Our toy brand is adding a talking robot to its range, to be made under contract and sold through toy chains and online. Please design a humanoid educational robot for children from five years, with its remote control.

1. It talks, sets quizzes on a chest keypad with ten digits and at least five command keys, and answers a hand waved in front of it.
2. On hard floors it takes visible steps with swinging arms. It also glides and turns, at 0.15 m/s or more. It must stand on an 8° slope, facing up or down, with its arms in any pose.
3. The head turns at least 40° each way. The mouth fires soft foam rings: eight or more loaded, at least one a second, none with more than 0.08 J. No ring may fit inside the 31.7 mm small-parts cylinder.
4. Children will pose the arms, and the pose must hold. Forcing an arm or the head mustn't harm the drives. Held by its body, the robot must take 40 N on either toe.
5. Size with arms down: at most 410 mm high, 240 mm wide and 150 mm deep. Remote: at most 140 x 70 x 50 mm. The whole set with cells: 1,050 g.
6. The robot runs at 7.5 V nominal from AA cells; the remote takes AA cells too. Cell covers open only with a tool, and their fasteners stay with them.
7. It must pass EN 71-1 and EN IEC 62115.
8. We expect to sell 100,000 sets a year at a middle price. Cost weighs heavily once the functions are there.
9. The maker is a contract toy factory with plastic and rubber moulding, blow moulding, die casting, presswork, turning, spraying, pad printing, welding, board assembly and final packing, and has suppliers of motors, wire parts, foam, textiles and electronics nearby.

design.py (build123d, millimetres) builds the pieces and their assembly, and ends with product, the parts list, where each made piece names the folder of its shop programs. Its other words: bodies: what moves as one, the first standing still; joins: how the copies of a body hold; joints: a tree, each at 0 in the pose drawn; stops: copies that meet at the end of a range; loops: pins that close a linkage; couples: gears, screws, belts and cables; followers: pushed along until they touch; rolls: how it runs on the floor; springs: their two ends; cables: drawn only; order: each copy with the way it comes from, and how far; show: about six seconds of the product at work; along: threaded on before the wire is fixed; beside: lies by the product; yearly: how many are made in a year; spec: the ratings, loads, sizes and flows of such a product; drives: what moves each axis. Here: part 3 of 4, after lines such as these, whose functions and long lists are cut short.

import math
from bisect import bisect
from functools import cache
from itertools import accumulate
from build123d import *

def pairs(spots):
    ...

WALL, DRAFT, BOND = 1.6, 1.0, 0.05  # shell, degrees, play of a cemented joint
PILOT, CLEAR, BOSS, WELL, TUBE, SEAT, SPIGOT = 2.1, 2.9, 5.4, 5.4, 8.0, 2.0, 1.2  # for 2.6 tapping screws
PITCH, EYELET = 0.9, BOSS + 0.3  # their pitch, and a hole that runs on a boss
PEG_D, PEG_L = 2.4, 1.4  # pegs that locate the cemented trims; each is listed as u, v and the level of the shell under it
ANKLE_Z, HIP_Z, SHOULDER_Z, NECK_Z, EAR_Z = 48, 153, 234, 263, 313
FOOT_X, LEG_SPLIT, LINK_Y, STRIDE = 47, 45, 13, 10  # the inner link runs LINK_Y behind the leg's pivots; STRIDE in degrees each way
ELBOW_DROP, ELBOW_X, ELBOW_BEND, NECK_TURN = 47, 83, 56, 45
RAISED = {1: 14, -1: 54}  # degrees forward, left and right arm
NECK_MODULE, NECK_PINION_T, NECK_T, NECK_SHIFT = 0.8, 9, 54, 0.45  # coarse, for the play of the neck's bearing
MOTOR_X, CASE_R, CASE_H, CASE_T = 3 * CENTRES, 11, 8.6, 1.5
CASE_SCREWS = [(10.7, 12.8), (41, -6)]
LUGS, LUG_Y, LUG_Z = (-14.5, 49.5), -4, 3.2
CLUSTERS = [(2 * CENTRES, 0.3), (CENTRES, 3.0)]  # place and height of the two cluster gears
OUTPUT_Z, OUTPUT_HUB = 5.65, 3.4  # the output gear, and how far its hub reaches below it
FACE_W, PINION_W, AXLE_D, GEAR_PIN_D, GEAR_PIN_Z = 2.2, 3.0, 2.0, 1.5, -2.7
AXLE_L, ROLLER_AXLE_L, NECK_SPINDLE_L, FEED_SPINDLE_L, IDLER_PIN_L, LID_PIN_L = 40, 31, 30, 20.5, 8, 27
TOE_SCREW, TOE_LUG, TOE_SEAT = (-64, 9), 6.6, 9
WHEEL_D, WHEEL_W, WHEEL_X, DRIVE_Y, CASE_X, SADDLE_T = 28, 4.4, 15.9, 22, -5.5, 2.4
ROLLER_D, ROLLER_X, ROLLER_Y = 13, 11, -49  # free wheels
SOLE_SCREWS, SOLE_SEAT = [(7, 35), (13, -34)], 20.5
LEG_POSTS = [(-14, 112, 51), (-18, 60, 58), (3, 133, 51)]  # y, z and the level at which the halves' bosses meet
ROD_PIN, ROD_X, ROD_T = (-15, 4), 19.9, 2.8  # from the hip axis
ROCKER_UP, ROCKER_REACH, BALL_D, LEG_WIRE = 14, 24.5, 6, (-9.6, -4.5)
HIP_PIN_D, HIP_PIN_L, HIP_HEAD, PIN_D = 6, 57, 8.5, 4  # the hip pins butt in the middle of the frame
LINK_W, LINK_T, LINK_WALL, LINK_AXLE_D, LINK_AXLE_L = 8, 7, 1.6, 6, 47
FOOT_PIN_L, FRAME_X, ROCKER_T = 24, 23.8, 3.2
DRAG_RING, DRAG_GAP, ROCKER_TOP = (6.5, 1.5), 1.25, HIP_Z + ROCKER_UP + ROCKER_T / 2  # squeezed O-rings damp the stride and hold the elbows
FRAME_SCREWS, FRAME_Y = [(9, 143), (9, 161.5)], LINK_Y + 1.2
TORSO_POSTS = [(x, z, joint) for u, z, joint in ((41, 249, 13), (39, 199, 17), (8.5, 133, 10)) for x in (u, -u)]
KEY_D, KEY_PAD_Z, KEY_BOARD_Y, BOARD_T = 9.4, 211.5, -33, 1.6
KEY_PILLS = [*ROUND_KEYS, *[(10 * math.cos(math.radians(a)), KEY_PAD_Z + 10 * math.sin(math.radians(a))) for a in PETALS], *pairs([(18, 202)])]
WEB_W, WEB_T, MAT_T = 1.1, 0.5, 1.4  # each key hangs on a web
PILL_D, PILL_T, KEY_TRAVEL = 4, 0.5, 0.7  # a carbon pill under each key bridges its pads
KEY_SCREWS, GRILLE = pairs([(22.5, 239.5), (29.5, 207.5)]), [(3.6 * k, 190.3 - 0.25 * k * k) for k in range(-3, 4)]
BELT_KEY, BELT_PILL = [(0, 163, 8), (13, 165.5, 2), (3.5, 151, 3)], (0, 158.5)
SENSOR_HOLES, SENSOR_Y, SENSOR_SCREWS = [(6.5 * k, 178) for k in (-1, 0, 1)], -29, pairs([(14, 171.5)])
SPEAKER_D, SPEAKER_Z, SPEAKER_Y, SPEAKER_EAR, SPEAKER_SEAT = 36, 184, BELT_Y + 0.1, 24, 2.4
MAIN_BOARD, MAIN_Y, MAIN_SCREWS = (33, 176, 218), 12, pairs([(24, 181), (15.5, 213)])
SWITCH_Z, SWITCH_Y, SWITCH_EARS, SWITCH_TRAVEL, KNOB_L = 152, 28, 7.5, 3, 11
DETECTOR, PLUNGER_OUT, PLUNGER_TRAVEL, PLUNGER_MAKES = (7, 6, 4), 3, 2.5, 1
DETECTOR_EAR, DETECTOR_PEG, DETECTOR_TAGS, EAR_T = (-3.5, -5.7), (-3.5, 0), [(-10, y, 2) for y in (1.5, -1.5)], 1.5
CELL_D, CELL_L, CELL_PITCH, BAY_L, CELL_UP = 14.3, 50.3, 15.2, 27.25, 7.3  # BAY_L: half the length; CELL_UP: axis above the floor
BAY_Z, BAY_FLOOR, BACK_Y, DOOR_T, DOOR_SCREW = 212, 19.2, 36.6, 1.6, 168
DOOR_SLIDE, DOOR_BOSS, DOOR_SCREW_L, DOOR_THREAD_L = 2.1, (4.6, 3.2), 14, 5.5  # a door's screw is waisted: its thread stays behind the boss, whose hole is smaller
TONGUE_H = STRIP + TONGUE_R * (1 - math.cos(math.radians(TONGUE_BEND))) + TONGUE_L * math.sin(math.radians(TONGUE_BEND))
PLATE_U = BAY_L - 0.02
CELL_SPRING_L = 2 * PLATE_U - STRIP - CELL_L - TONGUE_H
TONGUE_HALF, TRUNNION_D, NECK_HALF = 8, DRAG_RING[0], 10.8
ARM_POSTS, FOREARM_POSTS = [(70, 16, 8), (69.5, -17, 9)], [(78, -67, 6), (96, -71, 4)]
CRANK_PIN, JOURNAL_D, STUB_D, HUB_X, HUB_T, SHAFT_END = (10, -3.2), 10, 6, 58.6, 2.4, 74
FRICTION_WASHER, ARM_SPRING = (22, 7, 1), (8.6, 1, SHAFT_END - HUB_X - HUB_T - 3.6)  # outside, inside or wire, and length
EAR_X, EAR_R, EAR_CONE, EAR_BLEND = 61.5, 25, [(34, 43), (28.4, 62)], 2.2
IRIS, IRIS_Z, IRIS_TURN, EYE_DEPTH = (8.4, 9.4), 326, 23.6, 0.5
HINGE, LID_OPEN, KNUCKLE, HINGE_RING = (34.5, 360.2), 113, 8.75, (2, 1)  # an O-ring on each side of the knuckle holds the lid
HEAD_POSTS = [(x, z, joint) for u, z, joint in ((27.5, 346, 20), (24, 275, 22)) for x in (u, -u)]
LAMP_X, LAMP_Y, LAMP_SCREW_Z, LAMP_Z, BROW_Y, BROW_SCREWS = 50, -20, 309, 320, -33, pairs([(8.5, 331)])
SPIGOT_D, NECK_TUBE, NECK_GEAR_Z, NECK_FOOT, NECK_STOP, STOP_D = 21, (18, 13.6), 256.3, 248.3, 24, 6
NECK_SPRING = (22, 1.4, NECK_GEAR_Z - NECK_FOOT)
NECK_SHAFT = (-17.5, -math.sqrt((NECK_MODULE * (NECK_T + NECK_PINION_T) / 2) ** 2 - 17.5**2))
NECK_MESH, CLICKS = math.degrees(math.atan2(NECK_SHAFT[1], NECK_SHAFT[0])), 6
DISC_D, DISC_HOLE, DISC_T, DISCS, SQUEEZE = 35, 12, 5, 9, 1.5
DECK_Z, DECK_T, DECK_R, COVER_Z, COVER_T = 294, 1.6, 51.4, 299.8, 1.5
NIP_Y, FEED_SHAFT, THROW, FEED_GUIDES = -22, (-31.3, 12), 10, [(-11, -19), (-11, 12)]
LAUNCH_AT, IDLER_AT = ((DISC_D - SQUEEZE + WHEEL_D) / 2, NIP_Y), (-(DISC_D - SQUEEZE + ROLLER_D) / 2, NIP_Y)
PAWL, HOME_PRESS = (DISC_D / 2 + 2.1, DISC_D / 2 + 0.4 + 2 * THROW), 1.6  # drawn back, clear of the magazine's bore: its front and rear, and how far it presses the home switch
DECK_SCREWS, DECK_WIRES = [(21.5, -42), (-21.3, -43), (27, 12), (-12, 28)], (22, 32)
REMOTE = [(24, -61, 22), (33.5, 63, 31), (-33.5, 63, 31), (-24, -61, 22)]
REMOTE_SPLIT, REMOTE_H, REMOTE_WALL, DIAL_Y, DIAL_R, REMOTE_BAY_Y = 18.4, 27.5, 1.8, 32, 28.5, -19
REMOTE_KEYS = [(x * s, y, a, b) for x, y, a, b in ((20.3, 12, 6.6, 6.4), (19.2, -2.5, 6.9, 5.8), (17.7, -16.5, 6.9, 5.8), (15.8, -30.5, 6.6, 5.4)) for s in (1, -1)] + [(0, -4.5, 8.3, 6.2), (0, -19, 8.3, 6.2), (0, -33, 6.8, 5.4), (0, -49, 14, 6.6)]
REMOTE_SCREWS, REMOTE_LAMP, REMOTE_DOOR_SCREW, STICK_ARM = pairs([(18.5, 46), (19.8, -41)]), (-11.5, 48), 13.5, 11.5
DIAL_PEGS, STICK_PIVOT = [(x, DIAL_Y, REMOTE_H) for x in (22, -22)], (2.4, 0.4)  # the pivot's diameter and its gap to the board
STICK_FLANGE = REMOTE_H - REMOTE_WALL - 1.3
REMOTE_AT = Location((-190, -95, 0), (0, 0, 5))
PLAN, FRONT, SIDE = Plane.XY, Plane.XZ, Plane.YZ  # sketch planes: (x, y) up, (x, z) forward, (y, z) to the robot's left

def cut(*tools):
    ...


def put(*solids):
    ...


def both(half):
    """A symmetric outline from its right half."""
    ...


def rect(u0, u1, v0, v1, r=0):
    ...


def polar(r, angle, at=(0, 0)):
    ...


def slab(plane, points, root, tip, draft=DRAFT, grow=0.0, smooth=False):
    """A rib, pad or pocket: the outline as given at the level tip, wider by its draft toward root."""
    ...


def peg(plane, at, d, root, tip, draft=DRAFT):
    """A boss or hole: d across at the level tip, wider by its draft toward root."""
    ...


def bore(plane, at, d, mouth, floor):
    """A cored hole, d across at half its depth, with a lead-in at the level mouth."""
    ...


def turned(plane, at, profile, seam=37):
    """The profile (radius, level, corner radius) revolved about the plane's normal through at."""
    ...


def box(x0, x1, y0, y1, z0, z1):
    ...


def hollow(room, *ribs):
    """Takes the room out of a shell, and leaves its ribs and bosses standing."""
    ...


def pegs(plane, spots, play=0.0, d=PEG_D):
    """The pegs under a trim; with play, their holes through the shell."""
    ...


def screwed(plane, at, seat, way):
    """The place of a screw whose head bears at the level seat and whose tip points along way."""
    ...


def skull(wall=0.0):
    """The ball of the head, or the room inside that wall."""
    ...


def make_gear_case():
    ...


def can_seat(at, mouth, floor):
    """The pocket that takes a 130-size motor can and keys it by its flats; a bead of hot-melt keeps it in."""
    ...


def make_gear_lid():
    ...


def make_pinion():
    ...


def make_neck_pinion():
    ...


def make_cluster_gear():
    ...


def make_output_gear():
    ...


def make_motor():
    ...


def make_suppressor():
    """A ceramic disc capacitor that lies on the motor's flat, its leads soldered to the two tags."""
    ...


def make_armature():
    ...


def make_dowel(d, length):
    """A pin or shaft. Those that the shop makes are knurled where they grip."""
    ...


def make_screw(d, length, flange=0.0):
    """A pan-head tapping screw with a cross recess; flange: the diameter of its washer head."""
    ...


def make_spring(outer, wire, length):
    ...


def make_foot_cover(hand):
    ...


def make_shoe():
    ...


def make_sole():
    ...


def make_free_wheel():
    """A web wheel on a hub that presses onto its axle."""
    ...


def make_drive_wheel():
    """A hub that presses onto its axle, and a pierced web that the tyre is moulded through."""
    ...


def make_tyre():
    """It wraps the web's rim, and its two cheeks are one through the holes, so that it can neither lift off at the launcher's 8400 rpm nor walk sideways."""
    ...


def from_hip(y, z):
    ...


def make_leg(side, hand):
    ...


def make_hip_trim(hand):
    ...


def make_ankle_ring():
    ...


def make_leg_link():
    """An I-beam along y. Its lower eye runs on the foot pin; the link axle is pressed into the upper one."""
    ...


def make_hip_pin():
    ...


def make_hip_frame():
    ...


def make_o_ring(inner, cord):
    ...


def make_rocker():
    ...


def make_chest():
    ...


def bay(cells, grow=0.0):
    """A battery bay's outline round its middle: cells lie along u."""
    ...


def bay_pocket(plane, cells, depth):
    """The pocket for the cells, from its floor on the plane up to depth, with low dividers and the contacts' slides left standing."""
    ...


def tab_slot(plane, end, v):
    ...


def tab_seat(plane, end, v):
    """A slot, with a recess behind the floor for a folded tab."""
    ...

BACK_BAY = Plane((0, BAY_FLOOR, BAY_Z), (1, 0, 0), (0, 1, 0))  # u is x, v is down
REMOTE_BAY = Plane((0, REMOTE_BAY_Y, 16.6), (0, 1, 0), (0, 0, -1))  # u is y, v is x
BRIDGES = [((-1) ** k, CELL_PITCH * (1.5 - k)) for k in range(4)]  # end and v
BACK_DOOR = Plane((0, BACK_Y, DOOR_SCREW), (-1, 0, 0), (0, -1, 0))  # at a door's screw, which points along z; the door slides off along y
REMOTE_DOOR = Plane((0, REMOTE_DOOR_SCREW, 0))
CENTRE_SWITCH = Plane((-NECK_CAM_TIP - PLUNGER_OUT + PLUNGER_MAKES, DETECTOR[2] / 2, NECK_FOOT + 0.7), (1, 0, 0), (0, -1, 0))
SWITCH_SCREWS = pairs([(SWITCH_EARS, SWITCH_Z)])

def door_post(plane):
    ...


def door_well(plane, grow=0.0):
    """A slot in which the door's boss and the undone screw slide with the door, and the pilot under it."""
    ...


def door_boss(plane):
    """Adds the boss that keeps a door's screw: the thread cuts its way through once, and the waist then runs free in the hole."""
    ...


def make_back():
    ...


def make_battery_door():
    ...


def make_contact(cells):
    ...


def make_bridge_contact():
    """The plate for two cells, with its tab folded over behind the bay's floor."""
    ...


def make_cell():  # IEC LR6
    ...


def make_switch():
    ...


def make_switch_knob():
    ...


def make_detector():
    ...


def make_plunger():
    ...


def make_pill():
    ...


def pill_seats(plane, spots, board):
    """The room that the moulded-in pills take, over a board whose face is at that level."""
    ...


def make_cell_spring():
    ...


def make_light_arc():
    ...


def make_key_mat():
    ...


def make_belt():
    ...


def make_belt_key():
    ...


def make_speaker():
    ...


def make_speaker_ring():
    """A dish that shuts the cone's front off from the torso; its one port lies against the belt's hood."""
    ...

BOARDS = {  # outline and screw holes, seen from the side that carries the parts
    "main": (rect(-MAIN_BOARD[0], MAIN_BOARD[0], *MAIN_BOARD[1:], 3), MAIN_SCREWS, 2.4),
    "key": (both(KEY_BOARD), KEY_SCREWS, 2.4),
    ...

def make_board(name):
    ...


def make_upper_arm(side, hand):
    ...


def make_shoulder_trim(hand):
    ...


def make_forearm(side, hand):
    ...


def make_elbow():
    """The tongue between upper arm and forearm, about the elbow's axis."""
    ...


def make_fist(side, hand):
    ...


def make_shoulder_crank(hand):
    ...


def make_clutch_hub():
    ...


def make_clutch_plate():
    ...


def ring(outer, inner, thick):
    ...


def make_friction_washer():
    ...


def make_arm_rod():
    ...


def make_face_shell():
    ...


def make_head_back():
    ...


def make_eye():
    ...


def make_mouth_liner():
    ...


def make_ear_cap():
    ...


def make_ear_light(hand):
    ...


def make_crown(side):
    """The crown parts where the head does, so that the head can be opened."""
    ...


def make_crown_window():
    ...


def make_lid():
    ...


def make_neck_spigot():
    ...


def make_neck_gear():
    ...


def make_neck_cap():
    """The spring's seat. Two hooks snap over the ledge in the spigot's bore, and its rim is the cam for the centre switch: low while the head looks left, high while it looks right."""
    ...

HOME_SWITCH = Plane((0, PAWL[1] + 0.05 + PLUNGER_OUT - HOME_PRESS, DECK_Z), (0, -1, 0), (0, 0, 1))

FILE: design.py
def make_deck():
    under, bore_r = DECK_Z - DECK_T, DISC_D / 2 + 0.8
    with BuildPart() as deck:
        put(peg(PLAN, (0, 0), 2 * DECK_R, under, DECK_Z))
        put(peg(PLAN, (0, 0), 2 * bore_r + 2.6, DECK_Z - 0.5, COVER_Z).cut(peg(PLAN, (0, 0), 2 * bore_r, COVER_Z + 1, DECK_Z - 1), slab(PLAN, rect(-30, 30, -30, 0), COVER_Z + 1, DECK_Z - 1)))
        put(*[slab(PLAN, rect(s * (bore_r + 0.1), s * (bore_r + 1.3), y0, y1), DECK_Z - 0.5, COVER_Z) for s in (1, -1) for y0, y1 in ((-12.5, 0.5), (-46, -32))])
        put(*[peg(PLAN, at, BOSS, DECK_Z - 0.5, COVER_Z) for at in DECK_SCREWS], *[peg(PLAN, at, BOSS, under + 0.5, under - 4.9) for at in FEED_GUIDES])
        put(peg(HOME_SWITCH, DETECTOR_EAR, 4.6, -1, -5.7))
        cut(bore(HOME_SWITCH, DETECTOR_EAR, 1.8, 0, -6), bore(HOME_SWITCH, DETECTOR_PEG, 1.7, 0, -2))
        cut(slab(PLAN, rect(-2.2, 2.2, DISC_D / 2 - 2 * THROW, DISC_D / 2 + 2 * THROW + 1.4), COVER_Z + 1, under - 1), slab(PLAN, rect(13.1, 14.9, 45, 55), 296, 291, 0))
        cut(peg(PLAN, FEED_SHAFT, 2 * THROW + 5.2, 291, 296, 0), peg(PLAN, LAUNCH_AT, 4, 291, 296, 0), peg(PLAN, IDLER_AT, AXLE_D + 0.2, 291, 296, 0), peg(PLAN, DECK_WIRES, 11, 291, 296, 0))
        cut(*[bore(PLAN, at, PILOT, COVER_Z, under - 0.5) for at in DECK_SCREWS], *[bore(PLAN, at, PILOT, under - 4.9, DECK_Z + 0.5) for at in FEED_GUIDES])
    return deck.part


def feed_mounts():
    """Where the feed gearbox's lugs are screwed to the magazine: y and z."""
    return [(FEED_SHAFT[1] - x, FEED_CASE.position.Z - LUG_Z) for x in LUGS]


def make_magazine():
    top, lug_x = COVER_Z + COVER_T, FEED_SHAFT[0] - LUG_Y + 0.1
    plate = [(25, -46.5, 4), (42, -30, 6), (42, -10, 6), (31, 17, 5), (12, 23, 8), (-8, 33, 4), (-30, 33, 4), (-41, 18, 5), (-41, -28, 5), (-25, -47, 4)]
    turn = Pos(*LAUNCH_AT) * Rot(0, 0, 90)
    with BuildPart() as magazine:
        put(slab(PLAN, plate, COVER_Z, top), peg(PLAN, (0, 0), DISC_D + 3.8, top - 0.5, 365, 0.55) & skull(0.3))
        put(turn * slab(PLAN, rect(-11.5, 11.5, -9, 9, 4.5), top - 0.5, top + 12, 0.6), *[slab(PLAN, rect(lug_x + 0.1, lug_x + 7.6, y - 2.3, y + 2.3), top - 0.5, z + 2.6, 0.6) for y, z in feed_mounts()])
        cut(peg(PLAN, (0, 0), DISC_D + 1.1, COVER_Z - 1, 366, 0.55), turn * can_seat((0, 0), top + 13, top), *[bore(SIDE, at, PILOT, lug_x, lug_x + 6.6) for at in feed_mounts()])
        holes = [(LAUNCH_AT, 6.2), (IDLER_AT, AXLE_D + 0.2), (FEED_SHAFT, 4), ((FEED_SHAFT[0] - CASE_SCREWS[1][1], FEED_SHAFT[1] - CASE_SCREWS[1][0]), 4.8), *[(at, CLEAR) for at in DECK_SCREWS]]
        cut(*[peg(PLAN, at, d, COVER_Z - 1, top + 0.01, 0) for at, d in holes])
    return magazine.part


def feed_track(first, last):
    """The slot that runs on the deck's guide posts from first to last."""
    (x, front), (_, back) = first, last
    return rect(x - EYELET / 2, x + EYELET / 2, front - EYELET / 2, back + 2 * THROW + EYELET / 2, EYELET / 2)


def make_feeder():
    """The slider under the deck, drawn back: its pawl rises through the deck, and the crank's pin runs in its cross slot."""
    top, rim, (x, y) = DECK_Z - DECK_T - 0.2, DISC_D / 2 + 0.7, (FEED_SHAFT[0], FEED_SHAFT[1] + THROW)
    track = feed_track(*FEED_GUIDES)
    with BuildPart() as feeder:
        put(slab(PLAN, [(x - THROW - 4, y - 5, 4.5), (-22, y - 5), (-14, 2), (-8, 2), (3.5, rim - 3, 2), (3.5, rim + 2 * THROW, 1), (-6, rim + 2 * THROW), (-22, y + 5), (x - THROW - 4, y + 5, 4.5)], top - 2, top))
        put(slab(PLAN, track, top - 2, top, grow=1.7), slab(PLAN, track, top - 2, top - 4.5, grow=1.7), slab(PLAN, rect(-1.7, 1.7, *PAWL, 0.8), top - 0.5, DECK_Z + DISC_T - 0.8))
        cut(*[slab(PLAN, feed_track(at, at), top + 1, top - 5, 0.6, 0.05) for at in FEED_GUIDES], slab(PLAN, rect(x - THROW - 2.1, x + THROW + 2.1, y - 1.95, y + 1.95, 1.8), top + 1, top - 3, 0))
    return feeder.part


def make_feed_crank():
    with BuildPart() as crank:
        put(peg(PLAN, (0, 0), 2 * THROW + 4.4, 0, 1.6), peg(PLAN, (0, 0), 5.2, 1, 7), peg(PLAN, (0, THROW), 3.6, 0.5, -2.8))
        cut(peg(PLAN, (0, 0), AXLE_D - 0.08, 8, -0.5, 0.55))
    return crank.part


def make_disc():
    return ring(DISC_D, DISC_HOLE, DISC_T)


NECK_CASE = Location((*NECK_SHAFT, NECK_GEAR_Z + 6 + CASE_T - NECK_SPINDLE_L))
FEED_CASE = Location(Plane((*FEED_SHAFT, COVER_Z + COVER_T + CASE_H + CASE_T), (0, -1, 0), (0, 0, -1)))


# ---------------------------------------------------------------- remote


def remote_form(wall, side):
    """The back (-1) or the face (1) of the remote, or the room in it."""
    level = (REMOTE_H - wall) if side > 0 else wall
    form = slab(PLAN, REMOTE, REMOTE_SPLIT - side * (wall > 0), level, 2, -wall - abs(level - REMOTE_SPLIT) * math.tan(math.radians(2)))
    return form.fillet(3.5 - wall, form.faces().sort_by(Axis.Z)[-(side > 0)].edges())


def remote_keys(grow, root, tip, draft=DRAFT):
    ends = ((root, grow + abs(tip - root) * math.tan(math.radians(draft))), (tip, grow))
    return [Solid.make_loft([Pos(x, y, z) * Wire([Edge.make_ellipse(a + more, b + more)]) for z, more in ends], ruled=True) for x, y, a, b in REMOTE_KEYS]


def stick_form(grow, root, tip):
    """The joystick's four arms."""
    return [slab(PLAN, rect(-a, a, DIAL_Y - b, DIAL_Y + b, 3.6), root, tip, grow=grow) for a, b in ((STICK_ARM + 3.5, 3.8), (3.8, STICK_ARM + 3.5))]


STICK_STUDS = [polar(STICK_ARM, a, (0, DIAL_Y)) for a in (0, 90, 180, 270)]
REMOTE_PILLS = [*[(x, y) for x, y, _, _ in REMOTE_KEYS], *STICK_STUDS]


def dial_windows():
    return [peg(PLAN, REMOTE_LAMP, 3, 32, 25), slab(PLAN, rect(-1.3, 1.3, DIAL_Y - 25.6, DIAL_Y - 23.8, 0.3), 32, 25)]


def make_remote_face():
    seat = REMOTE_SPLIT + BOARD_T
    with BuildPart() as face:
        put(remote_form(0, 1))
        hollow(remote_form(REMOTE_WALL, 1), *[peg(PLAN, at, 5, 30, seat) for at in REMOTE_SCREWS])
        cut(*remote_keys(0.25, 30, 25), peg(PLAN, (0, DIAL_Y), 21, 30, 25), *stick_form(0.9, 30, 25), *dial_windows(), *pegs(PLAN, DIAL_PEGS, 0.1), *[bore(PLAN, at, PILOT, seat, seat + 6) for at in REMOTE_SCREWS])
    return face.part


def remote_catch(grow=0.0):
    end = REMOTE_BAY_Y - BAY_L
    return slab(PLAN, rect(-4, 4, end - 2.3, end + 0.1), 25, DOOR_T + 0.1 - grow, 0.6, grow)


def remote_rebate(grow=0.0):
    return slab(PLAN, rect(-16.3, 16.3, REMOTE_BAY_Y - BAY_L, REMOTE_DOOR_SCREW + 6.8, 1.5), -1, DOOR_T + grow, grow=grow)


def remote_window(grow=0.0):
    """The gap in the nose for the infrared emitter."""
    return slab(PLAN, rect(-3, 3, 55, 70), 20, REMOTE_SPLIT - 5.9 - grow, grow=grow)


def make_remote_back():
    stands = [slab(REMOTE_BAY, bay(2, 1.4), 20, -1.4, 0.55), slab(PLAN, rect(-17.6, 17.6, 0, REMOTE_DOOR_SCREW + 8.2, 2), 0, DOOR_T + 1.5), *door_post(REMOTE_DOOR)]
    with BuildPart() as back:
        put(remote_form(0, -1))
        hollow(remote_form(REMOTE_WALL, -1), *stands, *[peg(PLAN, at, 7.6, 0, REMOTE_SPLIT, 0.6) for at in REMOTE_SCREWS])
        cut(bay_pocket(REMOTE_BAY, 2, 20), remote_rebate(), remote_catch(), remote_window())
        cut(*[tab_slot(REMOTE_BAY, 1, s * CELL_PITCH / 2) for s in (1, -1)], tab_seat(REMOTE_BAY, -1, 0), door_well(REMOTE_DOOR))
        cut(*[peg(PLAN, at, 5.2, -1, REMOTE_SPLIT - SEAT, 0.55) for at in REMOTE_SCREWS], *[peg(PLAN, at, CLEAR, 10, 20, 0) for at in REMOTE_SCREWS])
    return back.part


def make_remote_door():
    end = REMOTE_BAY_Y - BAY_L
    with BuildPart() as door:
        put(slab(PLAN, rect(-16.1, 16.1, end + 0.2, REMOTE_DOOR_SCREW + 4.6, 1.5), DOOR_T, 0))
        put(slab(PLAN, rect(-2, 2, end - 1.7, end + 3), DOOR_T + 0.2, DOOR_T + 1.3, 0), slab(PLAN, rect(-2, 2, end + 0.2, end + 3), DOOR_T - 0.5, DOOR_T + 0.5, 0))
        door_boss(REMOTE_DOOR)
    return door.part


def make_door_screw():
    tip, waist = -DOOR_SCREW_L, DOOR_THREAD_L - DOOR_SCREW_L
    with BuildPart() as screw:
        put(turned(PLAN, (0, 0), [(0, tip), (0.8, tip), (1.3, tip + 1), (1.3, waist), (0.95, waist), (0.95, -1.75), (2.6, -0.1), (0, -0.1)]))
        cut(box(-1.3, 1.3, -0.25, 0.25, -1, 0), box(-0.25, 0.25, -1.3, 1.3, -1, 0))
    return screw.part


def make_dial():
    z = REMOTE_H + BOND
    with BuildPart() as dial:
        put(turned(PLAN, (0, DIAL_Y), [(10.5, z), (DIAL_R - 1, z), (DIAL_R - 1.1, z + 1, 0.4), (19, z + 2.2, 8), (10.55, z + 1.3)]))
        cut(*remote_keys(0.3, 32, 26)[:2], *stick_form(0.9, 32, 26), *dial_windows())
        put(*[peg(PLAN, (x, y), PEG_D, level + 0.5, level - PEG_L) for x, y, level in DIAL_PEGS])
    return dial.part


def knob(wall, root):
    return turned(PLAN, (0, DIAL_Y), [(0, root), (9.2 - wall, root), (8.9 - wall, 42 - wall, 8.4 - wall), (0, 42 - wall)])


def stick_room(wall=1.6):
    """The hollow of the knob and of the arms' roots; over the mat's studs the arms are solid."""
    reach, half = STICK_ARM - wall + 0.7, 3.7 - wall
    return [knob(wall, REMOTE_SPLIT), *[slab(PLAN, rect(-a, a, DIAL_Y - b, DIAL_Y + b, 1.2), REMOTE_SPLIT, REMOTE_H + 3 - wall) for a, b in ((reach, half), (half, reach))]]


def make_stick():
    """It rocks on its four studs. Pushed straight down, its pivot meets the board before any of them does."""
    flange, (d, gap) = STICK_FLANGE, STICK_PIVOT
    foot = REMOTE_SPLIT + BOARD_T + gap
    with BuildPart() as stick:
        put(peg(PLAN, (0, DIAL_Y), 2 * STICK_ARM + 4, flange, flange + 1.2), knob(0, flange), *stick_form(0, flange, REMOTE_H + 3))
        cut(*stick_room())
        put(turned(PLAN, (0, DIAL_Y), [(0, foot), (d / 2, foot, 0.5), (d / 2 + 0.22, 41), (0, 41)]))
    return stick.part


def make_remote_mat():
    base = REMOTE_SPLIT + BOARD_T
    lifted = base + MAT_T - WEB_T
    sheet = both([(9, -57.8, 8), (16.6, -52, 3), (16.6, -37.9, 0.6), (23.4, -37.5, 2), (28, 20.5, 4), (16.5, 27, 4), (16.5, 38, 3), (6, 48.5, 3)])
    with BuildPart() as mat:
        put(slab(PLAN, sheet, base, base + MAT_T), *remote_keys(0, base, REMOTE_H + 2))
        put(*[peg(PLAN, at, 5, base, STICK_FLANGE) for at in STICK_STUDS])
        fillet(mat.edges().group_by(Axis.Z)[-1], 0.8)
        for pocket, at in zip(remote_keys(-1.6, base - 1, REMOTE_H), REMOTE_PILLS):  # a post is left in each key for its pill
            hollow(pocket, peg(PLAN, at, PILL_D + 0.8, REMOTE_H + 1, base - 2))
        for relief in [*remote_keys(WEB_W + 0.15, base - 1, lifted, 0), *[peg(PLAN, at, 5.1 + 2 * WEB_W, base - 1, lifted, 0) for at in STICK_STUDS]]:
            cut(relief)
        cut(*pill_seats(PLAN, REMOTE_PILLS, base), peg(PLAN, (0, DIAL_Y), STICK_PIVOT[0] + 2, base - 1, base + 3, 0))
    return mat.part


# ---------------------------------------------------------------- where the copies stand

HANDS = (1, -1)
FEET = {h: Pos(h * FOOT_X, 0, 0) for h in HANDS}
ARMS = {h: Pos(0, 0, SHOULDER_Z) * Rot(-RAISED[h], 0, 0) for h in HANDS}
GEARBOXES = [*[FEET[h] * Location(Plane((CASE_X, DRIVE_Y, WHEEL_D / 2), (0, -1, 0), (-1, 0, 0))) for h in HANDS], NECK_CASE, FEED_CASE]
LAUNCH_MOTOR = Location(Plane((*LAUNCH_AT, COVER_Z + COVER_T), (0, 1, 0), (0, 0, -1)))
MOTORS = [*[g * Pos(MOTOR_X, 0, -CASE_T) * Rot(0, 0, 180 * (g is FEED_CASE)) for g in GEARBOXES], LAUNCH_MOTOR]


def along_x(x, y, z, way=1):
    """A round piece's place, with its axis along x and its y upward."""
    return Location(Plane((x, y, z), (0, way, 0), (way, 0, 0)))


def facing(y, x=0):
    """A board's place: its underside at y, its parts toward the front."""
    return Location(Plane((x, y, 0), (1, 0, 0), (0, -1, 0)))


def cell_places(plane, cells):
    """Cells in series; the first one's minus lies at -u."""
    ends = [((-1) ** k, CELL_PITCH * ((cells - 1) / 2 - k)) for k in range(cells)]
    return [plane.location * Location(Plane((way * (PLATE_U - TONGUE_H - CELL_L), v, CELL_UP), z_dir=(way, 0, 0))) for way, v in ends]


def contact_place(plane, end, v):
    return plane.location * Location(Plane((end * PLATE_U, v, CELL_UP), (0, -end, 0), (-end, 0, 0)))


def rod_place(h):
    low, high = Vector(0, ROD_PIN[0], HIP_Z + ROD_PIN[1]), Vector(0, CRANK_PIN[0], SHOULDER_Z + CRANK_PIN[1])
    return Location(Plane(low + Vector(h * ROD_X, 0, 0), (high - low).cross(Vector(h, 0, 0)), (h, 0, 0)))

# Every screw, with the joint that it closes.
SCREWS = [
    *[(("sole", h), FEET[h] * screwed(PLAN, at, SOLE_SEAT - SEAT, 1)) for h in HANDS for at in SOLE_SCREWS],
    *[(("toe", h), FEET[h] * screwed(SIDE, TOE_SCREW, -h * TOE_SEAT, h)) for h in HANDS],
    *[(("lug", k), g * screwed(FRONT, (x, LUG_Z), -LUG_Y - SEAT - 0.1, 1)) for k, g in enumerate(GEARBOXES) for x in LUGS],
    *[(("leg", h), screwed(SIDE, (y, z), h * (joint - SEAT), h)) for h in HANDS for y, z, joint in LEG_POSTS],
    *[("frame", screwed(FRONT, at, 2.3 - FRAME_Y, -1)) for at in pairs(FRAME_SCREWS)],
    *[((link, h), ARMS[h] * screwed(FRONT, (h * x, z), joint - SEAT, 1)) for h in HANDS for link, spots in (("arm", ARM_POSTS), ("forearm", FOREARM_POSTS)) for x, z, joint in spots],
    *[(link, screwed(FRONT, (x, z), joint - SEAT, 1)) for link, spots in (("torso", TORSO_POSTS), ("head", HEAD_POSTS)) for x, z, joint in spots],
    *[("speaker", screwed(FRONT, (s * SPEAKER_EAR, SPEAKER_Z), -SPEAKER_Y - SEAT, 1)) for s in HANDS],
    *[("deck", screwed(PLAN, at, COVER_Z + COVER_T, -1)) for at in DECK_SCREWS],
    *[("remote", REMOTE_AT * screwed(PLAN, at, REMOTE_SPLIT - SEAT, 1)) for at in REMOTE_SCREWS],
]
SMALL_SCREWS = [
    *[(("case", k), g * screwed(PLAN, at, CASE_H + CASE_T, -1)) for k, g in enumerate(GEARBOXES) for at in CASE_SCREWS],
    *[("main", screwed(FRONT, at, BOARD_T - MAIN_Y, -1)) for at in MAIN_SCREWS],
    *[("switch", screwed(FRONT, at, 0.5 - SWITCH_Y, -1)) for at in SWITCH_SCREWS],
    *[(name, screwed(plane, DETECTOR_EAR, EAR_T, -1)) for name, plane in (("centre", CENTRE_SWITCH), ("home", HOME_SWITCH))],
    *[(name, screwed(FRONT, at, -y - BOARD_T, 1)) for name, spots, y in (("keys", KEY_SCREWS, KEY_BOARD_Y), ("sensor", SENSOR_SCREWS, SENSOR_Y), ("lamps", pairs([(LAMP_X, LAMP_SCREW_Z)]), LAMP_Y), ("lamps", BROW_SCREWS, BROW_Y)) for at in spots],
]
PIVOT_SCREWS = [
    *[((end, h), screwed(SIDE, at, h * (ROD_X - 0.3), h)) for h in HANDS for end, at in (("rod foot", from_hip(*ROD_PIN)), ("rod head", (CRANK_PIN[0], SHOULDER_Z + CRANK_PIN[1])))],
    *[("feeder", screwed(PLAN, at, DECK_Z - DECK_T - 4.9, 1)) for at in FEED_GUIDES],
]
# Every carbon pill, with the mat that it is moulded into.
PILLS = [
    *[("Key mat-1", FRONT.location * Pos(*at, KEY_TRAVEL - KEY_BOARD_Y)) for at in KEY_PILLS],
    ("Belt key-1", FRONT.location * Pos(*BELT_PILL, KEY_TRAVEL - SENSOR_Y)),
    *[("Remote mat-1", REMOTE_AT * Pos(*at, REMOTE_SPLIT + BOARD_T + KEY_TRAVEL)) for at in REMOTE_PILLS],
]
DETECTORS = [(CENTRE_SWITCH, PLUNGER_MAKES), (HOME_SWITCH, HOME_PRESS)]  # and how far each plunger is pressed

if __name__ == "__main__":
    screw, small, flanged, shaft_screw = make_screw(2.6, 8), make_screw(2.2, 6.5), make_screw(2.6, 6, 8), make_screw(2.6, 7, 9)
    case, case_lid, pinion, cluster, output = make_gear_case(), make_gear_lid(), make_pinion(), make_cluster_gear(), make_output_gear()
    can, armature, axle, gear_pin = make_motor(), make_armature(), make_dowel(AXLE_D, AXLE_L), make_dowel(GEAR_PIN_D, 11.8)
    drive_wheel, free_wheel, tyre, shoe, sole = make_drive_wheel(), make_free_wheel(), make_tyre(), make_shoe(), make_sole()
    foot_pin, link_axle, roller_axle, hip_pin = make_dowel(PIN_D, FOOT_PIN_L), make_dowel(LINK_AXLE_D, LINK_AXLE_L), make_dowel(AXLE_D, ROLLER_AXLE_L), make_hip_pin()
    link, ankle_ring, left_trim, right_trim, rod = make_leg_link(), make_ankle_ring(), make_hip_trim(1), make_hip_trim(-1), make_arm_rod()
    hub, plate, friction, arm_spring = make_clutch_hub(), make_clutch_plate(), make_friction_washer(), make_spring(*ARM_SPRING)
    elbow, left_band, right_band, eye, ear_cap, disc = make_elbow(), make_shoulder_trim(1), make_shoulder_trim(-1), make_eye(), make_ear_cap(), make_disc()
    cell, bridge, terminal, lamp_board = make_cell(), make_bridge_contact(), make_contact(1), make_board("lamp")
    drag_ring, hinge_ring = make_o_ring(*DRAG_RING), make_o_ring(*HINGE_RING)
    suppressor, detector, plunger, pill, door_screw = make_suppressor(), make_detector(), make_plunger(), make_pill(), make_door_screw()
    elbow_rings = [ARMS[h] * along_x(h * ELBOW_X + s * (TONGUE_HALF + DRAG_GAP / 2), 0, -ELBOW_DROP) for h in HANDS for s in HANDS]
    about = {1: Location(), -1: Rot(0, 0, 180)}
    wheels = [*[FEET[h] * along_x(s * WHEEL_X, DRIVE_Y, WHEEL_D / 2, s) for h in HANDS for s in HANDS], Pos(*LAUNCH_AT, DECK_Z + 0.6)]
    discs = [Pos(0, 0, DECK_Z + DISC_T * k) for k in range(DISCS)]
    remote_bay = Plane(REMOTE_AT * REMOTE_BAY.location)
    cells, cell_spring = cell_places(BACK_BAY, 5) + cell_places(remote_bay, 2)[::-1], make_cell_spring()
    switch_at = Location(Plane((0, SWITCH_Y, SWITCH_Z), (1, 0, 0), (0, 1, 0)))
    assembly = Compound(children=[
        Location() * make_back(),  # Back-1
        Location() * make_chest(),  # Chest-1
        Location() * make_battery_door(),  # Battery door-1
        Location() * make_light_arc(),  # Light arc-1
        Location() * make_key_mat(),  # Key mat-1
        Location() * make_belt(),  # Belt-1
        Location() * make_belt_key(),  # Belt key-1
        Location(Plane((0, SPEAKER_Y, SPEAKER_Z), (1, 0, 0), (0, 1, 0))) * make_speaker_ring(),  # Speaker ring-1
        Location(Plane((0, SPEAKER_Y + SPEAKER_SEAT, SPEAKER_Z), (1, 0, 0), (0, 1, 0))) * make_speaker(),  # Speaker-1
        switch_at * make_switch(),  # Power switch-1
        switch_at * make_switch_knob(),  # Switch knob-1
        *[plane.location * detector for plane, _ in DETECTORS],  # Detector switch
        *[plane.location * Pos(-pressed, 0, 0) * plunger for plane, pressed in DETECTORS],  # Plunger
        *[place * pill for _, place in PILLS],  # Carbon pill
        facing(MAIN_Y) * make_board("main"),  # Main board-1
        facing(KEY_BOARD_Y + BOARD_T) * make_board("key"),  # Key board-1
        facing(SENSOR_Y + BOARD_T) * make_board("sensor"),  # Sensor board-1
        facing(BROW_Y + BOARD_T) * make_board("brow"),  # Brow board-1
        *[facing(LAMP_Y + BOARD_T, h * LAMP_X) * lamp_board for h in HANDS],  # Lamp board
        *[place * cell for place in cells],  # Cell
        *[place * Pos(0, 0, -CELL_SPRING_L) * cell_spring for place in cells],  # Cell spring
        *[place * bridge for place in [*[contact_place(BACK_BAY, *at) for at in BRIDGES], contact_place(remote_bay, -1, 0)]],  # Bridge contact
        *[place * terminal for place in [*[contact_place(BACK_BAY, s, -2 * s * CELL_PITCH) for s in (-1, 1)], *[contact_place(remote_bay, 1, s * CELL_PITCH / 2) for s in HANDS]]],  # End contact
        *[g * case for g in GEARBOXES],  # Gear case
        *[g * case_lid for g in GEARBOXES],  # Gear lid
        *[m * can for m in MOTORS],  # Motor
        *[m * armature for m in MOTORS],  # Armature
        *[m * suppressor for m in MOTORS],  # Suppressor
        *[g * Pos(MOTOR_X, 0, 0.3) * pinion for g in GEARBOXES],  # Pinion
        Pos(*NECK_SHAFT, NECK_GEAR_Z) * Rot(0, 0, NECK_MESH) * make_neck_pinion(),  # Neck pinion-1
        *[g * Pos(x, 0, z) * cluster for g in GEARBOXES for x, z in CLUSTERS],  # Cluster gear
        *[g * Pos(x, 0, GEAR_PIN_Z) * gear_pin for g in GEARBOXES for x, _ in CLUSTERS],  # Gear pin
        *[g * Pos(0, 0, OUTPUT_Z) * output for g in GEARBOXES],  # Output gear
        *[FEET[h] * along_x(-AXLE_L / 2, DRIVE_Y, WHEEL_D / 2) * axle for h in HANDS],  # Axle
        *[FEET[h] * along_x(-ROLLER_AXLE_L / 2, ROLLER_Y, ROLLER_D / 2) * roller_axle for h in HANDS],  # Roller axle
        NECK_CASE * Pos(0, 0, -CASE_T) * make_dowel(AXLE_D, NECK_SPINDLE_L),  # Neck spindle-1
        Pos(*FEED_SHAFT, DECK_Z - DECK_T + 0.2) * make_dowel(AXLE_D, FEED_SPINDLE_L),  # Feed spindle-1
        *[place * drive_wheel for place in wheels],  # Drive wheel
        *[place * tyre for place in wheels],  # Tyre
        *[place * free_wheel for place in [*[FEET[h] * along_x(s * ROLLER_X, ROLLER_Y, ROLLER_D / 2, s) for h in HANDS for s in HANDS], Pos(*IDLER_AT, DECK_Z + 0.3)]],  # Free wheel
        Pos(*IDLER_AT, DECK_Z - 1.2) * make_dowel(AXLE_D, IDLER_PIN_L),  # Idler pin-1
        *[FEET[h] * sole for h in HANDS],  # Sole
        *[FEET[h] * shoe for h in HANDS],  # Shoe
        FEET[1] * make_foot_cover(1),  # Left foot cover-1
        FEET[-1] * make_foot_cover(-1),  # Right foot cover-1
        *[along_x(h * (FOOT_X - FOOT_PIN_L / 2), y, ANKLE_Z, h) * foot_pin for h in HANDS for y in (0, LINK_Y)],  # Foot pin
        *[along_x(h * FOOT_X, LINK_Y, ANKLE_Z, h) * link for h in HANDS],  # Leg link
        Location() * make_leg(1, 1),  # Left leg outer-1
        Location() * make_leg(-1, 1),  # Left leg inner-1
        Location() * make_leg(1, -1),  # Right leg outer-1
        Location() * make_leg(-1, -1),  # Right leg inner-1
        *[about[h] * ankle_ring for h in HANDS],  # Ankle ring
        *[about[h] * left_trim for h in HANDS],  # Hip trim A
        *[about[-h] * right_trim for h in HANDS],  # Hip trim B
        Location() * make_hip_frame(),  # Hip frame-1
        *[along_x(h * HIP_PIN_L, 0, HIP_Z, h) * hip_pin for h in HANDS],  # Hip pin
        *[along_x(h * (FOOT_X + LINK_T / 2 - LINK_AXLE_L), LINK_Y, HIP_Z, h) * link_axle for h in HANDS],  # Link axle
        Pos(0, 0, HIP_Z + ROCKER_UP) * make_rocker(),  # Rocker-1
        *[place * drag_ring for place in [Pos(0, 0, ROCKER_TOP - ROCKER_T - DRAG_GAP / 2), *elbow_rings]],  # Drag ring
        *[rod_place(h) * rod for h in HANDS],  # Arm rod
        Pos(0, 0, SHOULDER_Z) * make_shoulder_crank(1),  # Left shoulder crank-1
        Pos(0, 0, SHOULDER_Z) * make_shoulder_crank(-1),  # Right shoulder crank-1
        *[ARMS[h] * along_x(h * HUB_X, 0, 0, h) * hub for h in HANDS],  # Clutch hub
        *[along_x(h * (HUB_X + HUB_T), 0, SHOULDER_Z, h) * friction for h in HANDS],  # Friction washer
        *[along_x(h * (HUB_X + HUB_T + 1), 0, SHOULDER_Z, h) * plate for h in HANDS],  # Clutch plate
        *[along_x(h * (HUB_X + HUB_T + 3.6), 0, SHOULDER_Z, h) * arm_spring for h in HANDS],  # Arm spring
        *[place * shaft_screw for place in [*[along_x(h * SHAFT_END, 0, SHOULDER_Z, h) for h in HANDS], Pos(0, 0, ROCKER_TOP)]],  # Shaft screw
        ARMS[1] * make_upper_arm(-1, 1),  # Left upper arm front-1
        ARMS[1] * make_upper_arm(1, 1),  # Left upper arm back-1
        ARMS[-1] * make_upper_arm(-1, -1),  # Right upper arm front-1
        ARMS[-1] * make_upper_arm(1, -1),  # Right upper arm back-1
        *[ARMS[h] * about[h] * left_band for h in HANDS],  # Shoulder trim A
        *[ARMS[h] * about[-h] * right_band for h in HANDS],  # Shoulder trim B
        *[ARMS[h] * Pos(h * ELBOW_X, 0, -ELBOW_DROP) * elbow for h in HANDS],  # Elbow
        ARMS[1] * make_forearm(-1, 1),  # Left forearm front-1
        ARMS[1] * make_forearm(1, 1),  # Left forearm back-1
        ARMS[-1] * make_forearm(-1, -1),  # Right forearm front-1
        ARMS[-1] * make_forearm(1, -1),  # Right forearm back-1
        ARMS[1] * make_fist(-1, 1),  # Left palm-1
        ARMS[1] * make_fist(1, 1),  # Left knuckles-1
        ARMS[-1] * make_fist(-1, -1),  # Right palm-1
        ARMS[-1] * make_fist(1, -1),  # Right knuckles-1
        Location() * make_neck_spigot(),  # Neck spigot-1
        Pos(0, 0, NECK_GEAR_Z) * Rot(0, 0, NECK_MESH) * make_neck_gear(),  # Neck gear-1
        Pos(0, 0, NECK_FOOT) * make_spring(*NECK_SPRING),  # Neck spring-1
        Location() * make_neck_cap(),  # Neck cap-1
        Location() * make_face_shell(),  # Face-1
        Location() * make_head_back(),  # Head back-1
        *[Rot(0, 0, h * IRIS_TURN) * eye for h in HANDS],  # Eye
        Location() * make_mouth_liner(),  # Mouth liner-1
        *[along_x(h * EAR_X, 0, EAR_Z, h) * ear_cap for h in HANDS],  # Ear cap
        Location() * make_ear_light(1),  # Left ear light-1
        Location() * make_ear_light(-1),  # Right ear light-1
        Location() * make_crown(-1),  # Crown front-1
        Location() * make_crown(1),  # Crown back-1
        Location() * make_crown_window(),  # Crown window-1
        Location() * make_lid(),  # Lid-1
        along_x(-LID_PIN_L / 2, *HINGE) * make_dowel(AXLE_D, LID_PIN_L),  # Lid pin-1
        *[along_x(s * (KNUCKLE + 0.42), *HINGE) * hinge_ring for s in HANDS],  # Hinge ring
        Location() * make_deck(),  # Deck-1
        Location() * make_magazine(),  # Magazine-1
        Location() * make_feeder(),  # Feeder-1
        Pos(*FEED_SHAFT, DECK_Z - DECK_T + 0.1) * make_feed_crank(),  # Feed crank-1
        *[place * disc for place in discs[::2]],  # Red disc
        *[place * disc for place in discs[1::2]],  # Yellow disc
        REMOTE_AT * make_remote_back(),  # Remote back-1
        REMOTE_AT * make_remote_face(),  # Remote face-1
        REMOTE_AT * make_remote_door(),  # Remote door-1
        REMOTE_AT * make_dial(),  # Dial-1
        REMOTE_AT * make_stick(),  # Stick-1
        REMOTE_AT * make_remote_mat(),  # Remote mat-1
        REMOTE_AT * Pos(0, 0, REMOTE_SPLIT) * make_board("remote"),  # Remote board-1
        *[place * door_screw for place in (screwed(BACK_DOOR, (0, 0), 0, 1), REMOTE_AT * screwed(REMOTE_DOOR, (0, 0), 0, 1))],  # Door screw
        *[place * screw for _, place in SCREWS],  # Screw
        *[place * small for _, place in SMALL_SCREWS],  # Small screw
        *[place * flanged for _, place in PIVOT_SCREWS],  # Pivot screw
    ])


# ---------------------------------------------------------------- the product

WHITE, BLUE, BLACK, NATURAL, TINT = "#f4f5f7 plastic", "#0f5fc0 plastic", "#1c1c1e plastic", "#e9e6da plastic", "#35aede plastic"
SIDES = {1: "Left", -1: "Right"}
LIMB_SHELLS = [f"{SIDES[h]} {name}" for h in HANDS for name in ("foot cover", "leg outer", "leg inner", "upper arm front", "upper arm back", "forearm front", "forearm back")]
MADE = [
    ("ABS", WHITE, ["Back", "Chest", "Battery door", "Face", "Head back", "Crown front", "Crown back", "Elbow", "Neck spigot", "Remote back", "Remote face", "Remote door", "Stick", *LIMB_SHELLS]),
    ("ABS", BLUE, ["Belt", "Sole", "Shoe", "Ankle ring", "Hip trim A", "Hip trim B", "Shoulder trim A", "Shoulder trim B", "Ear cap", "Lid", "Dial", *[f"{SIDES[h]} {name}" for h in HANDS for name in ("palm", "knuckles")]]),
    ("ABS", "#14327d plastic", ["Eye"]),
    ("ABS", BLACK, ["Mouth liner", "Deck", "Magazine", "Hip frame", "Gear case", "Gear lid", "Speaker ring", "Clutch hub"]),
    ("SAN", TINT, ["Light arc"]),
    ("PC", TINT, ["Left ear light", "Right ear light", "Crown window"]),
    ("acetal (POM)", NATURAL, ["Cluster gear", "Neck gear", "Neck cap", "Leg link", "Rocker", "Arm rod", "Left shoulder crank", "Right shoulder crank", "Clutch plate"]),
    ("acetal (POM)", BLACK, ["Drive wheel", "Free wheel", "Feeder"]),
    ("PA6", NATURAL, ["Pinion", "Neck pinion", "Output gear", "Feed crank"]),
    ("TPE", "black rubber", ["Tyre"]),
    ("rubber NBR", "black rubber", ["Friction washer"]),
    ("silicone", "#f7861c plastic", ["Key mat", "Belt key"]),
    ("silicone", BLACK, ["Remote mat"]),
    ("foam", "#c0213f plastic", ["Red disc"]),
    ("foam", "#f2df4a plastic", ["Yellow disc"]),
    ("phosphor bronze", "nickel", ["Bridge contact", "End contact"]),
    ("cold-heading steel C10C", "zinc steel", ["Axle", "Roller axle", "Neck spindle", "Feed spindle", "Idler pin", "Lid pin", "Foot pin"]),
    ("hardened and tempered steel C45", "zinc steel", ["Hip pin", "Link axle"]),
    ("spring steel", "blackened steel", ["Arm spring", "Neck spring"]),
    ("FR4", "green plastic", [f"{name.capitalize()} board" for name in BOARDS if name != "sensor"]),
    ("FR4", BLACK, ["Sensor board"]),
]
FOLDERS = {"Red disc": "disc", "Yellow disc": "disc"}
MOTOR = "brushed DC motor, 130 size, 7.5 V, 8400 rpm, 0.55 A stalled, knurled 2 mm shaft"
SWITCH = "panel slide switch, SPDT, 3 A 30 V, ears 15 apart, ribbed knob 11 long"
DETECTOR_SWITCH = "detector switch, normally open, 10 mA 5 V, sprung plunger with 2.5 of travel, one ear"


def tapping(name, d, length, waist=0):
    return {"bought": f"{name} {d} x {length}, cross recess", "material": "steel", "finish": "zinc steel", "threads": [{"male": True, "d": d, "pitch": -PITCH, "from": [0, 0, -waist], "to": [0, 0, -length]}]}


PIECES = {name: {"folder": FOLDERS.get(name, name.lower().replace(" ", "_")), "material": material, "finish": finish} for material, finish, names in MADE for name in names}
PIECES["Bridge contact"]["set"] = True
PIECES |= {
    "Motor": {"bought": MOTOR, "material": "steel", "finish": "zinc steel", "grams": 11},
    "Armature": {"bought": MOTOR, "material": "steel", "finish": "steel", "grams": 6},
    "Speaker": {"bought": "loudspeaker 36 mm, 8 ohm, 0.5 W", "material": "steel", "finish": BLACK, "grams": 9},
    "Power switch": {"bought": SWITCH, "material": "steel", "finish": "zinc steel", "grams": 1},
    "Switch knob": {"bought": SWITCH, "material": "PA6", "finish": BLACK, "grams": 0.2},
    "Detector switch": {"bought": DETECTOR_SWITCH, "material": "PA6", "finish": BLACK, "grams": 0.3},
    "Plunger": {"bought": DETECTOR_SWITCH, "material": "acetal (POM)", "finish": NATURAL, "grams": 0.03},
    "Suppressor": {"bought": "ceramic disc capacitor 100 nF 50 V", "material": "ceramic", "finish": "#c98a3a plastic", "grams": 0.1},
    "Carbon pill": {"bought": "conductive carbon pill for rubber keypads, 4 x 0.5, under 100 ohm", "material": "silicone", "finish": "black rubber"},
    "Cell spring": {"bought": "conical battery spring for AA cells, 9.5 to 5 across, wire 0.5, 7 long when free", "material": "spring steel", "finish": "nickel", "grams": 0.15, "flexible": True},
    "Drag ring": {"bought": "ORING 6.5x1.5"},
    "Hinge ring": {"bought": "ORING 2x1"},
    "Cell": {"bought": "CELL AA", "grams": 23},
    "Gear pin": {"bought": "steel needle roller 1.5 x 11.8", "material": "steel", "finish": "steel"},
    "Screw": {"bought": "TAPPING 2.6x8"},
    "Small screw": {"bought": "TAPPING 2.2x6.5"},
    "Pivot screw": tapping("washer-head tapping screw", 2.6, 6),
    "Shaft screw": tapping("washer-head tapping screw", 2.6, 7),
    "Door screw": tapping("captive countersunk tapping screw with a waisted shank", 2.6, DOOR_SCREW_L, DOOR_SCREW_L - DOOR_THREAD_L),
}

X, Y, Z = Vector(1, 0, 0), Vector(0, 1, 0), Vector(0, 0, 1)
UNITS = ["left foot", "right foot", "neck", "feed"]  # the four gearboxes
SHAFTS = ["Axle-1", "Axle-2", "Neck spindle-1", "Feed spindle-1"]
CARRIERS = ["left foot", "right foot", "torso", "head"]
OUTPUTS = ["left wheels", "right wheels", "neck shaft", "feed"]


def fixings(*joints):
    """The screws that close these joints, by name."""
    kinds = (("Screw", SCREWS), ("Small screw", SMALL_SCREWS), ("Pivot screw", PIVOT_SCREWS))
    return [f"{kind}-{k}" for kind, screws in kinds for k, (joint, _) in enumerate(screws, 1) if joint in joints]


def copies(name, *numbers):
    return [f"{name}-{k}" for k in numbers]


def point(place, *at):
    return (place * Pos(*at)).position


def way(place, direction):
    return point(place, *direction) - place.position


def hinge(name, on, moves, at, axis, **more):
    return {"name": name, "type": "hinge", "on": on, "moves": moves, "at": at, "axis": axis, **more}


def fit(names, direction=None, travel=40, **more):
    return {"put": [names] if isinstance(names, str) else names, **({"from": direction, "travel": travel} if direction else {}), **more}


def group(name, *steps):
    return {"group": name, "steps": list(steps)}


BODIES, JOINS, JOINTS, LOOPS, COUPLES, STOPS, ORDER = {"torso": []}, [], [], [], [], [], []

# The supply. Each cell's minus has a spring, soldered to the contact behind it. The end contacts' tabs are soldered, and the bridges' tabs folded over.
SPRUNG = ["End contact-1", *copies("Bridge contact", 1, 2, 3, 4), "End contact-4", "Bridge contact-5"]
BODIES["switch"] = ["Switch knob-1"]
JOINTS += [{"name": "power switch", "type": "slide", "on": "torso", "moves": "switch", "at": [0, SWITCH_Y, SWITCH_Z], "axis": -X, "range": [0, SWITCH_TRAVEL], "holds_by": ["Switch knob-1", "Power switch-1"]}]
JOINS += [[f"Cell spring-{n}", plate, "solder"] for n, plate in enumerate(SPRUNG, 1)]
JOINS += [[f"Bridge contact-{n}", shell, "stake"] for n, shell in enumerate(["Back-1"] * 4 + ["Remote back-1"], 1)]
ORDER += [group(f"minus {n}", fit(plate), fit(f"Cell spring-{n}", side, 8)) for n, (plate, side) in enumerate(zip(SPRUNG, [X, -X, X, -X, X, -way(REMOTE_AT, Y), way(REMOTE_AT, Y)]), 1)]

# The key mats come from the press with their pills, and the wheels with their tyres. Each motor has a capacitor across its tags.
for name, mat, front in (("key mat", "Key mat-1", -Y), ("belt key", "Belt key-1", -Y), ("remote mat", "Remote mat-1", Z)):
    pills = [f"Carbon pill-{n}" for n, (own, _) in enumerate(PILLS, 1) if own == mat]
    JOINS += [[mat, pill, "overmould"] for pill in pills]
    ORDER += [group(name, fit(mat), fit(pills, -front, 5))]
for k, axis in enumerate((X, X, X, X, Z), 1):
    JOINS += [[f"Tyre-{k}", f"Drive wheel-{k}", "overmould"], [f"Suppressor-{k}", f"Motor-{k}", "solder"]]
    ORDER += [group(f"wheel {k}", fit(f"Drive wheel-{k}"), fit(f"Tyre-{k}", axis, 10)), group(f"motor {k}", fit([f"Motor-{k}", f"Armature-{k}"]), fit(f"Suppressor-{k}", way(MOTORS[k - 1], Y), 10))]

# The head, its launcher and the lid. The neck gear goes with the head; above 0.25 N m it clicks over the spigot's notches
STACK = [f"{('Red', 'Yellow')[n % 2]} disc-{n // 2 + 1}" for n in range(DISCS)]
BODIES |= {
    "head": ["Face-1", "Head back-1", "Mouth liner-1", "Left ear light-1", "Right ear light-1", "Crown front-1", "Crown back-1", "Crown window-1", "Lid pin-1", "Deck-1", "Magazine-1", "Motor-5", "Suppressor-5", "Detector switch-2", "Brow board-1", "Neck spigot-1", "Neck gear-1", "Neck spring-1", "Neck cap-1",
             *[f"{name}-{k}" for name in ("Eye", "Ear cap", "Lamp board", "Hinge ring") for k in (1, 2)], *fixings("head", "deck", "lamps", "feeder", "home")],
    "lid": ["Lid-1"],
    "launch roller": ["Armature-5", "Drive wheel-5", "Tyre-5"],
    "idler": ["Free wheel-5", "Idler pin-1"],
    "feeder": ["Feeder-1"],
    "centre plunger": ["Plunger-1"],
    "home plunger": ["Plunger-2"],
    "disc": STACK[:1],
    "stack": STACK[1:],
}
JOINS += [[trim, shell, "glue"] for shell, trims in (("Face-1", ["Eye-1", "Eye-2", "Mouth liner-1", "Left ear light-1", "Right ear light-1", "Crown front-1", "Crown window-1"]), ("Head back-1", ["Crown back-1"]), ("Magazine-1", ["Motor-5"]), ("Chest-1", ["Light arc-1", "Belt-1"]), ("Speaker ring-1", ["Speaker-1"]), ("Remote face-1", ["Dial-1"])) for trim in trims]
JOINS += [[a, b, "press"] for a, b in (("Lid pin-1", "Crown back-1"), ("Armature-5", "Drive wheel-5"), ("Idler pin-1", "Free wheel-5"), ("Neck pinion-1", "Neck spindle-1"), ("Feed crank-1", "Feed spindle-1"))]
JOINS += [["Neck cap-1", "Neck spigot-1", "snap"]]
JOINTS += [
    hinge("neck", "torso", "head", [0, 0, NECK_Z], Z, range=[-NECK_TURN, NECK_TURN]),
    hinge("lid", "head", "lid", [0, *HINGE], -X, range=[0, LID_OPEN], holds_by=["Hinge ring-1", "Lid-1"]),
    hinge("launch roller", "head", "launch roller", [*LAUNCH_AT, DECK_Z], Z),
    hinge("idler", "head", "idler", [*IDLER_AT, DECK_Z], Z),
    {"name": "feeder", "type": "slide", "on": "head", "moves": "feeder", "at": [0, 0, DECK_Z], "axis": -Y, "range": [0, 2 * THROW]},
    {"name": "disc", "type": "slide", "on": "head", "moves": "disc", "at": [0, 0, DECK_Z], "axis": -Y, "range": [0, 110], "loose": True},
    {"name": "stack", "type": "slide", "on": "head", "moves": "stack", "at": [0, 0, DECK_Z + DISC_T], "axis": Z, "range": [0, 140], "loose": True, "after": {"lid": LID_OPEN}},
]
# The centre switch changes over as the head passes straight ahead, whatever the clutch has done; the home switch is pressed while the pawl is parked behind the stack.
JOINTS += [
    {"name": name, "type": "slide", "on": carrier, "moves": name, "at": point(plane.location, 0, 0, DETECTOR[2] / 2), "axis": plane.x_dir, "range": [pressed - PLUNGER_TRAVEL, pressed]}
    for name, carrier, (plane, pressed) in zip(("centre plunger", "home plunger"), ("torso", "head"), DETECTORS)
]
FOLLOWERS = [{"joint": "centre plunger", "between": ["Plunger-1", "Neck cap-1"], "toward": 1}, {"joint": "home plunger", "between": ["Plunger-2", "Feeder-1"], "toward": 1}]
JOINS += [[upper, lower, "rests"] for lower, upper in zip(STACK[1:], STACK[2:])] + [[tab, "Remote board-1", "solder"] for tab in copies("End contact", 3, 4)]
LOOPS += [{"type": "slot", "between": ["feeder", "feed"], "at": [FEED_SHAFT[0], FEED_SHAFT[1] + THROW, DECK_Z - 3], "axis": Z, "along": X}]
COUPLES += [{"follows": "neck shaft", "drive": "neck", "ratio": -NECK_T / NECK_PINION_T, "between": ["Neck pinion-1", "Neck gear-1"]}]

# Feet, legs, the linkage and the arms.
BODIES["rocker"] = ["Rocker-1"]
JOINTS += [hinge("rocker", "torso", "rocker", [0, 0, HIP_Z + ROCKER_UP], Z, range=[-5.7, 5.7])]
for k, h in enumerate(HANDS, 1):
    Side, side, trims = SIDES[h], SIDES[h].lower(), [f"Hip trim A-{k}", f"Hip trim B-{k}"]
    outer, inner, cover, crank = (f"{Side} {name}-1" for name in ("leg outer", "leg inner", "foot cover", "shoulder crank"))
    upper, fore = ([f"{Side} {link} {name}-1" for name in ("front", "back")] for link in ("upper arm", "forearm"))
    bands = [f"Shoulder trim {name}-{k}" for name in "AB"[::h]]  # front, back
    fist, pair = [f"{Side} palm-1", f"{Side} knuckles-1"], (2 * k - 1, 2 * k)
    BODIES |= {
        f"{side} leg": [outer, inner, f"Ankle ring-{k}", *trims, *fixings(("leg", h), ("rod foot", h))],
        f"{side} link": [f"Leg link-{k}", f"Link axle-{k}"],
        f"{side} foot": [cover, f"Shoe-{k}", f"Sole-{k}", *copies("Foot pin", *pair), *fixings(("sole", h), ("toe", h))],
        f"{side} wheels": [*copies("Drive wheel", *pair), *copies("Tyre", *pair)],
        f"{side} rollers": [f"Roller axle-{k}", *copies("Free wheel", *pair)],
        f"{side} rod": [f"Arm rod-{k}"],
        f"{side} crank": [crank, f"Friction washer-{k}", f"Clutch plate-{k}", f"Arm spring-{k}", f"Shaft screw-{k}", *fixings(("rod head", h))],
        f"{side} upper arm": [*upper, f"Clutch hub-{k}", *bands, f"Elbow-{k}", *copies("Drag ring", 2 * k, 2 * k + 1), *fixings(("arm", h))],
        f"{side} forearm": [*fore, *fist, *fixings(("forearm", h))],
    }
    JOINS += [[a, b, "glue"] for a, b in ((f"Shoe-{k}", cover), (f"Ankle ring-{k}", outer), *[(trim, outer) for trim in trims], *zip(bands, upper), fist)]
    JOINS += [[a, b, "press"] for a, b in (*[(pin, cover) for pin in copies("Foot pin", *pair)], (f"Hip pin-{k}", "Hip frame-1"), (f"Link axle-{k}", f"Leg link-{k}"))]
    # The axles' knurls bite into the wheels.
    JOINS += [[a, b, "press"] for n in pair for a, b in ((f"Drive wheel-{n}", f"Axle-{k}"), (f"Free wheel-{n}", f"Roller axle-{k}"))]
    x, swing = h * FOOT_X, [-STRIDE, STRIDE]
    JOINTS += [
        hinge(f"{side} hip", "torso", f"{side} leg", [x, 0, HIP_Z], -X, range=swing, holds_by=["Drag ring-1", "Rocker-1"]),  # the foot's drive swings it
        hinge(f"{side} ankle", f"{side} leg", f"{side} foot", [x, 0, ANKLE_Z], -X, range=swing),
        hinge(f"{side} link", "torso", f"{side} link", [x, LINK_Y, HIP_Z], -X, range=swing),
        hinge(f"{side} rollers", f"{side} foot", f"{side} rollers", [x, ROLLER_Y, ROLLER_D / 2], X),
        hinge(f"{side} rod", f"{side} leg", f"{side} rod", [h * ROD_X, *from_hip(*ROD_PIN)], X),
        hinge(f"{side} shoulder", "torso", f"{side} crank", [x, 0, SHOULDER_Z], -X, range=[-15, 15]),
        hinge(f"{side} arm clutch", f"{side} crank", f"{side} upper arm", [h * HUB_X, 0, SHOULDER_Z], -X, holds_by=[f"Friction washer-{k}", f"Clutch hub-{k}"]),
        hinge(f"{side} elbow", f"{side} upper arm", f"{side} forearm", point(ARMS[h], h * ELBOW_X, 0, -ELBOW_DROP), -X, range=[0, ELBOW_BEND], holds_by=[f"Drag ring-{2 * k}", fore[0]]),
    ]
    LOOPS += [
        {"between": [f"{side} link", f"{side} foot"], "at": [x, LINK_Y, ANKLE_Z], "axis": X},
        {"between": [f"{side} rod", f"{side} crank"], "at": [h * ROD_X, CRANK_PIN[0], SHOULDER_Z + CRANK_PIN[1]], "axis": X},
        {"type": "slot", "between": [f"{side} leg", "rocker"], "at": [h * ROCKER_REACH, 0, HIP_Z + ROCKER_UP], "axis": Z, "along": Vector(-h * ROCKER_UP, 0, ROCKER_REACH).normalized()},
    ]
    STOPS += [{"joint": f"{side} hip", "at": end, "between": [inner, f"Link axle-{k}"]} for end in swing]
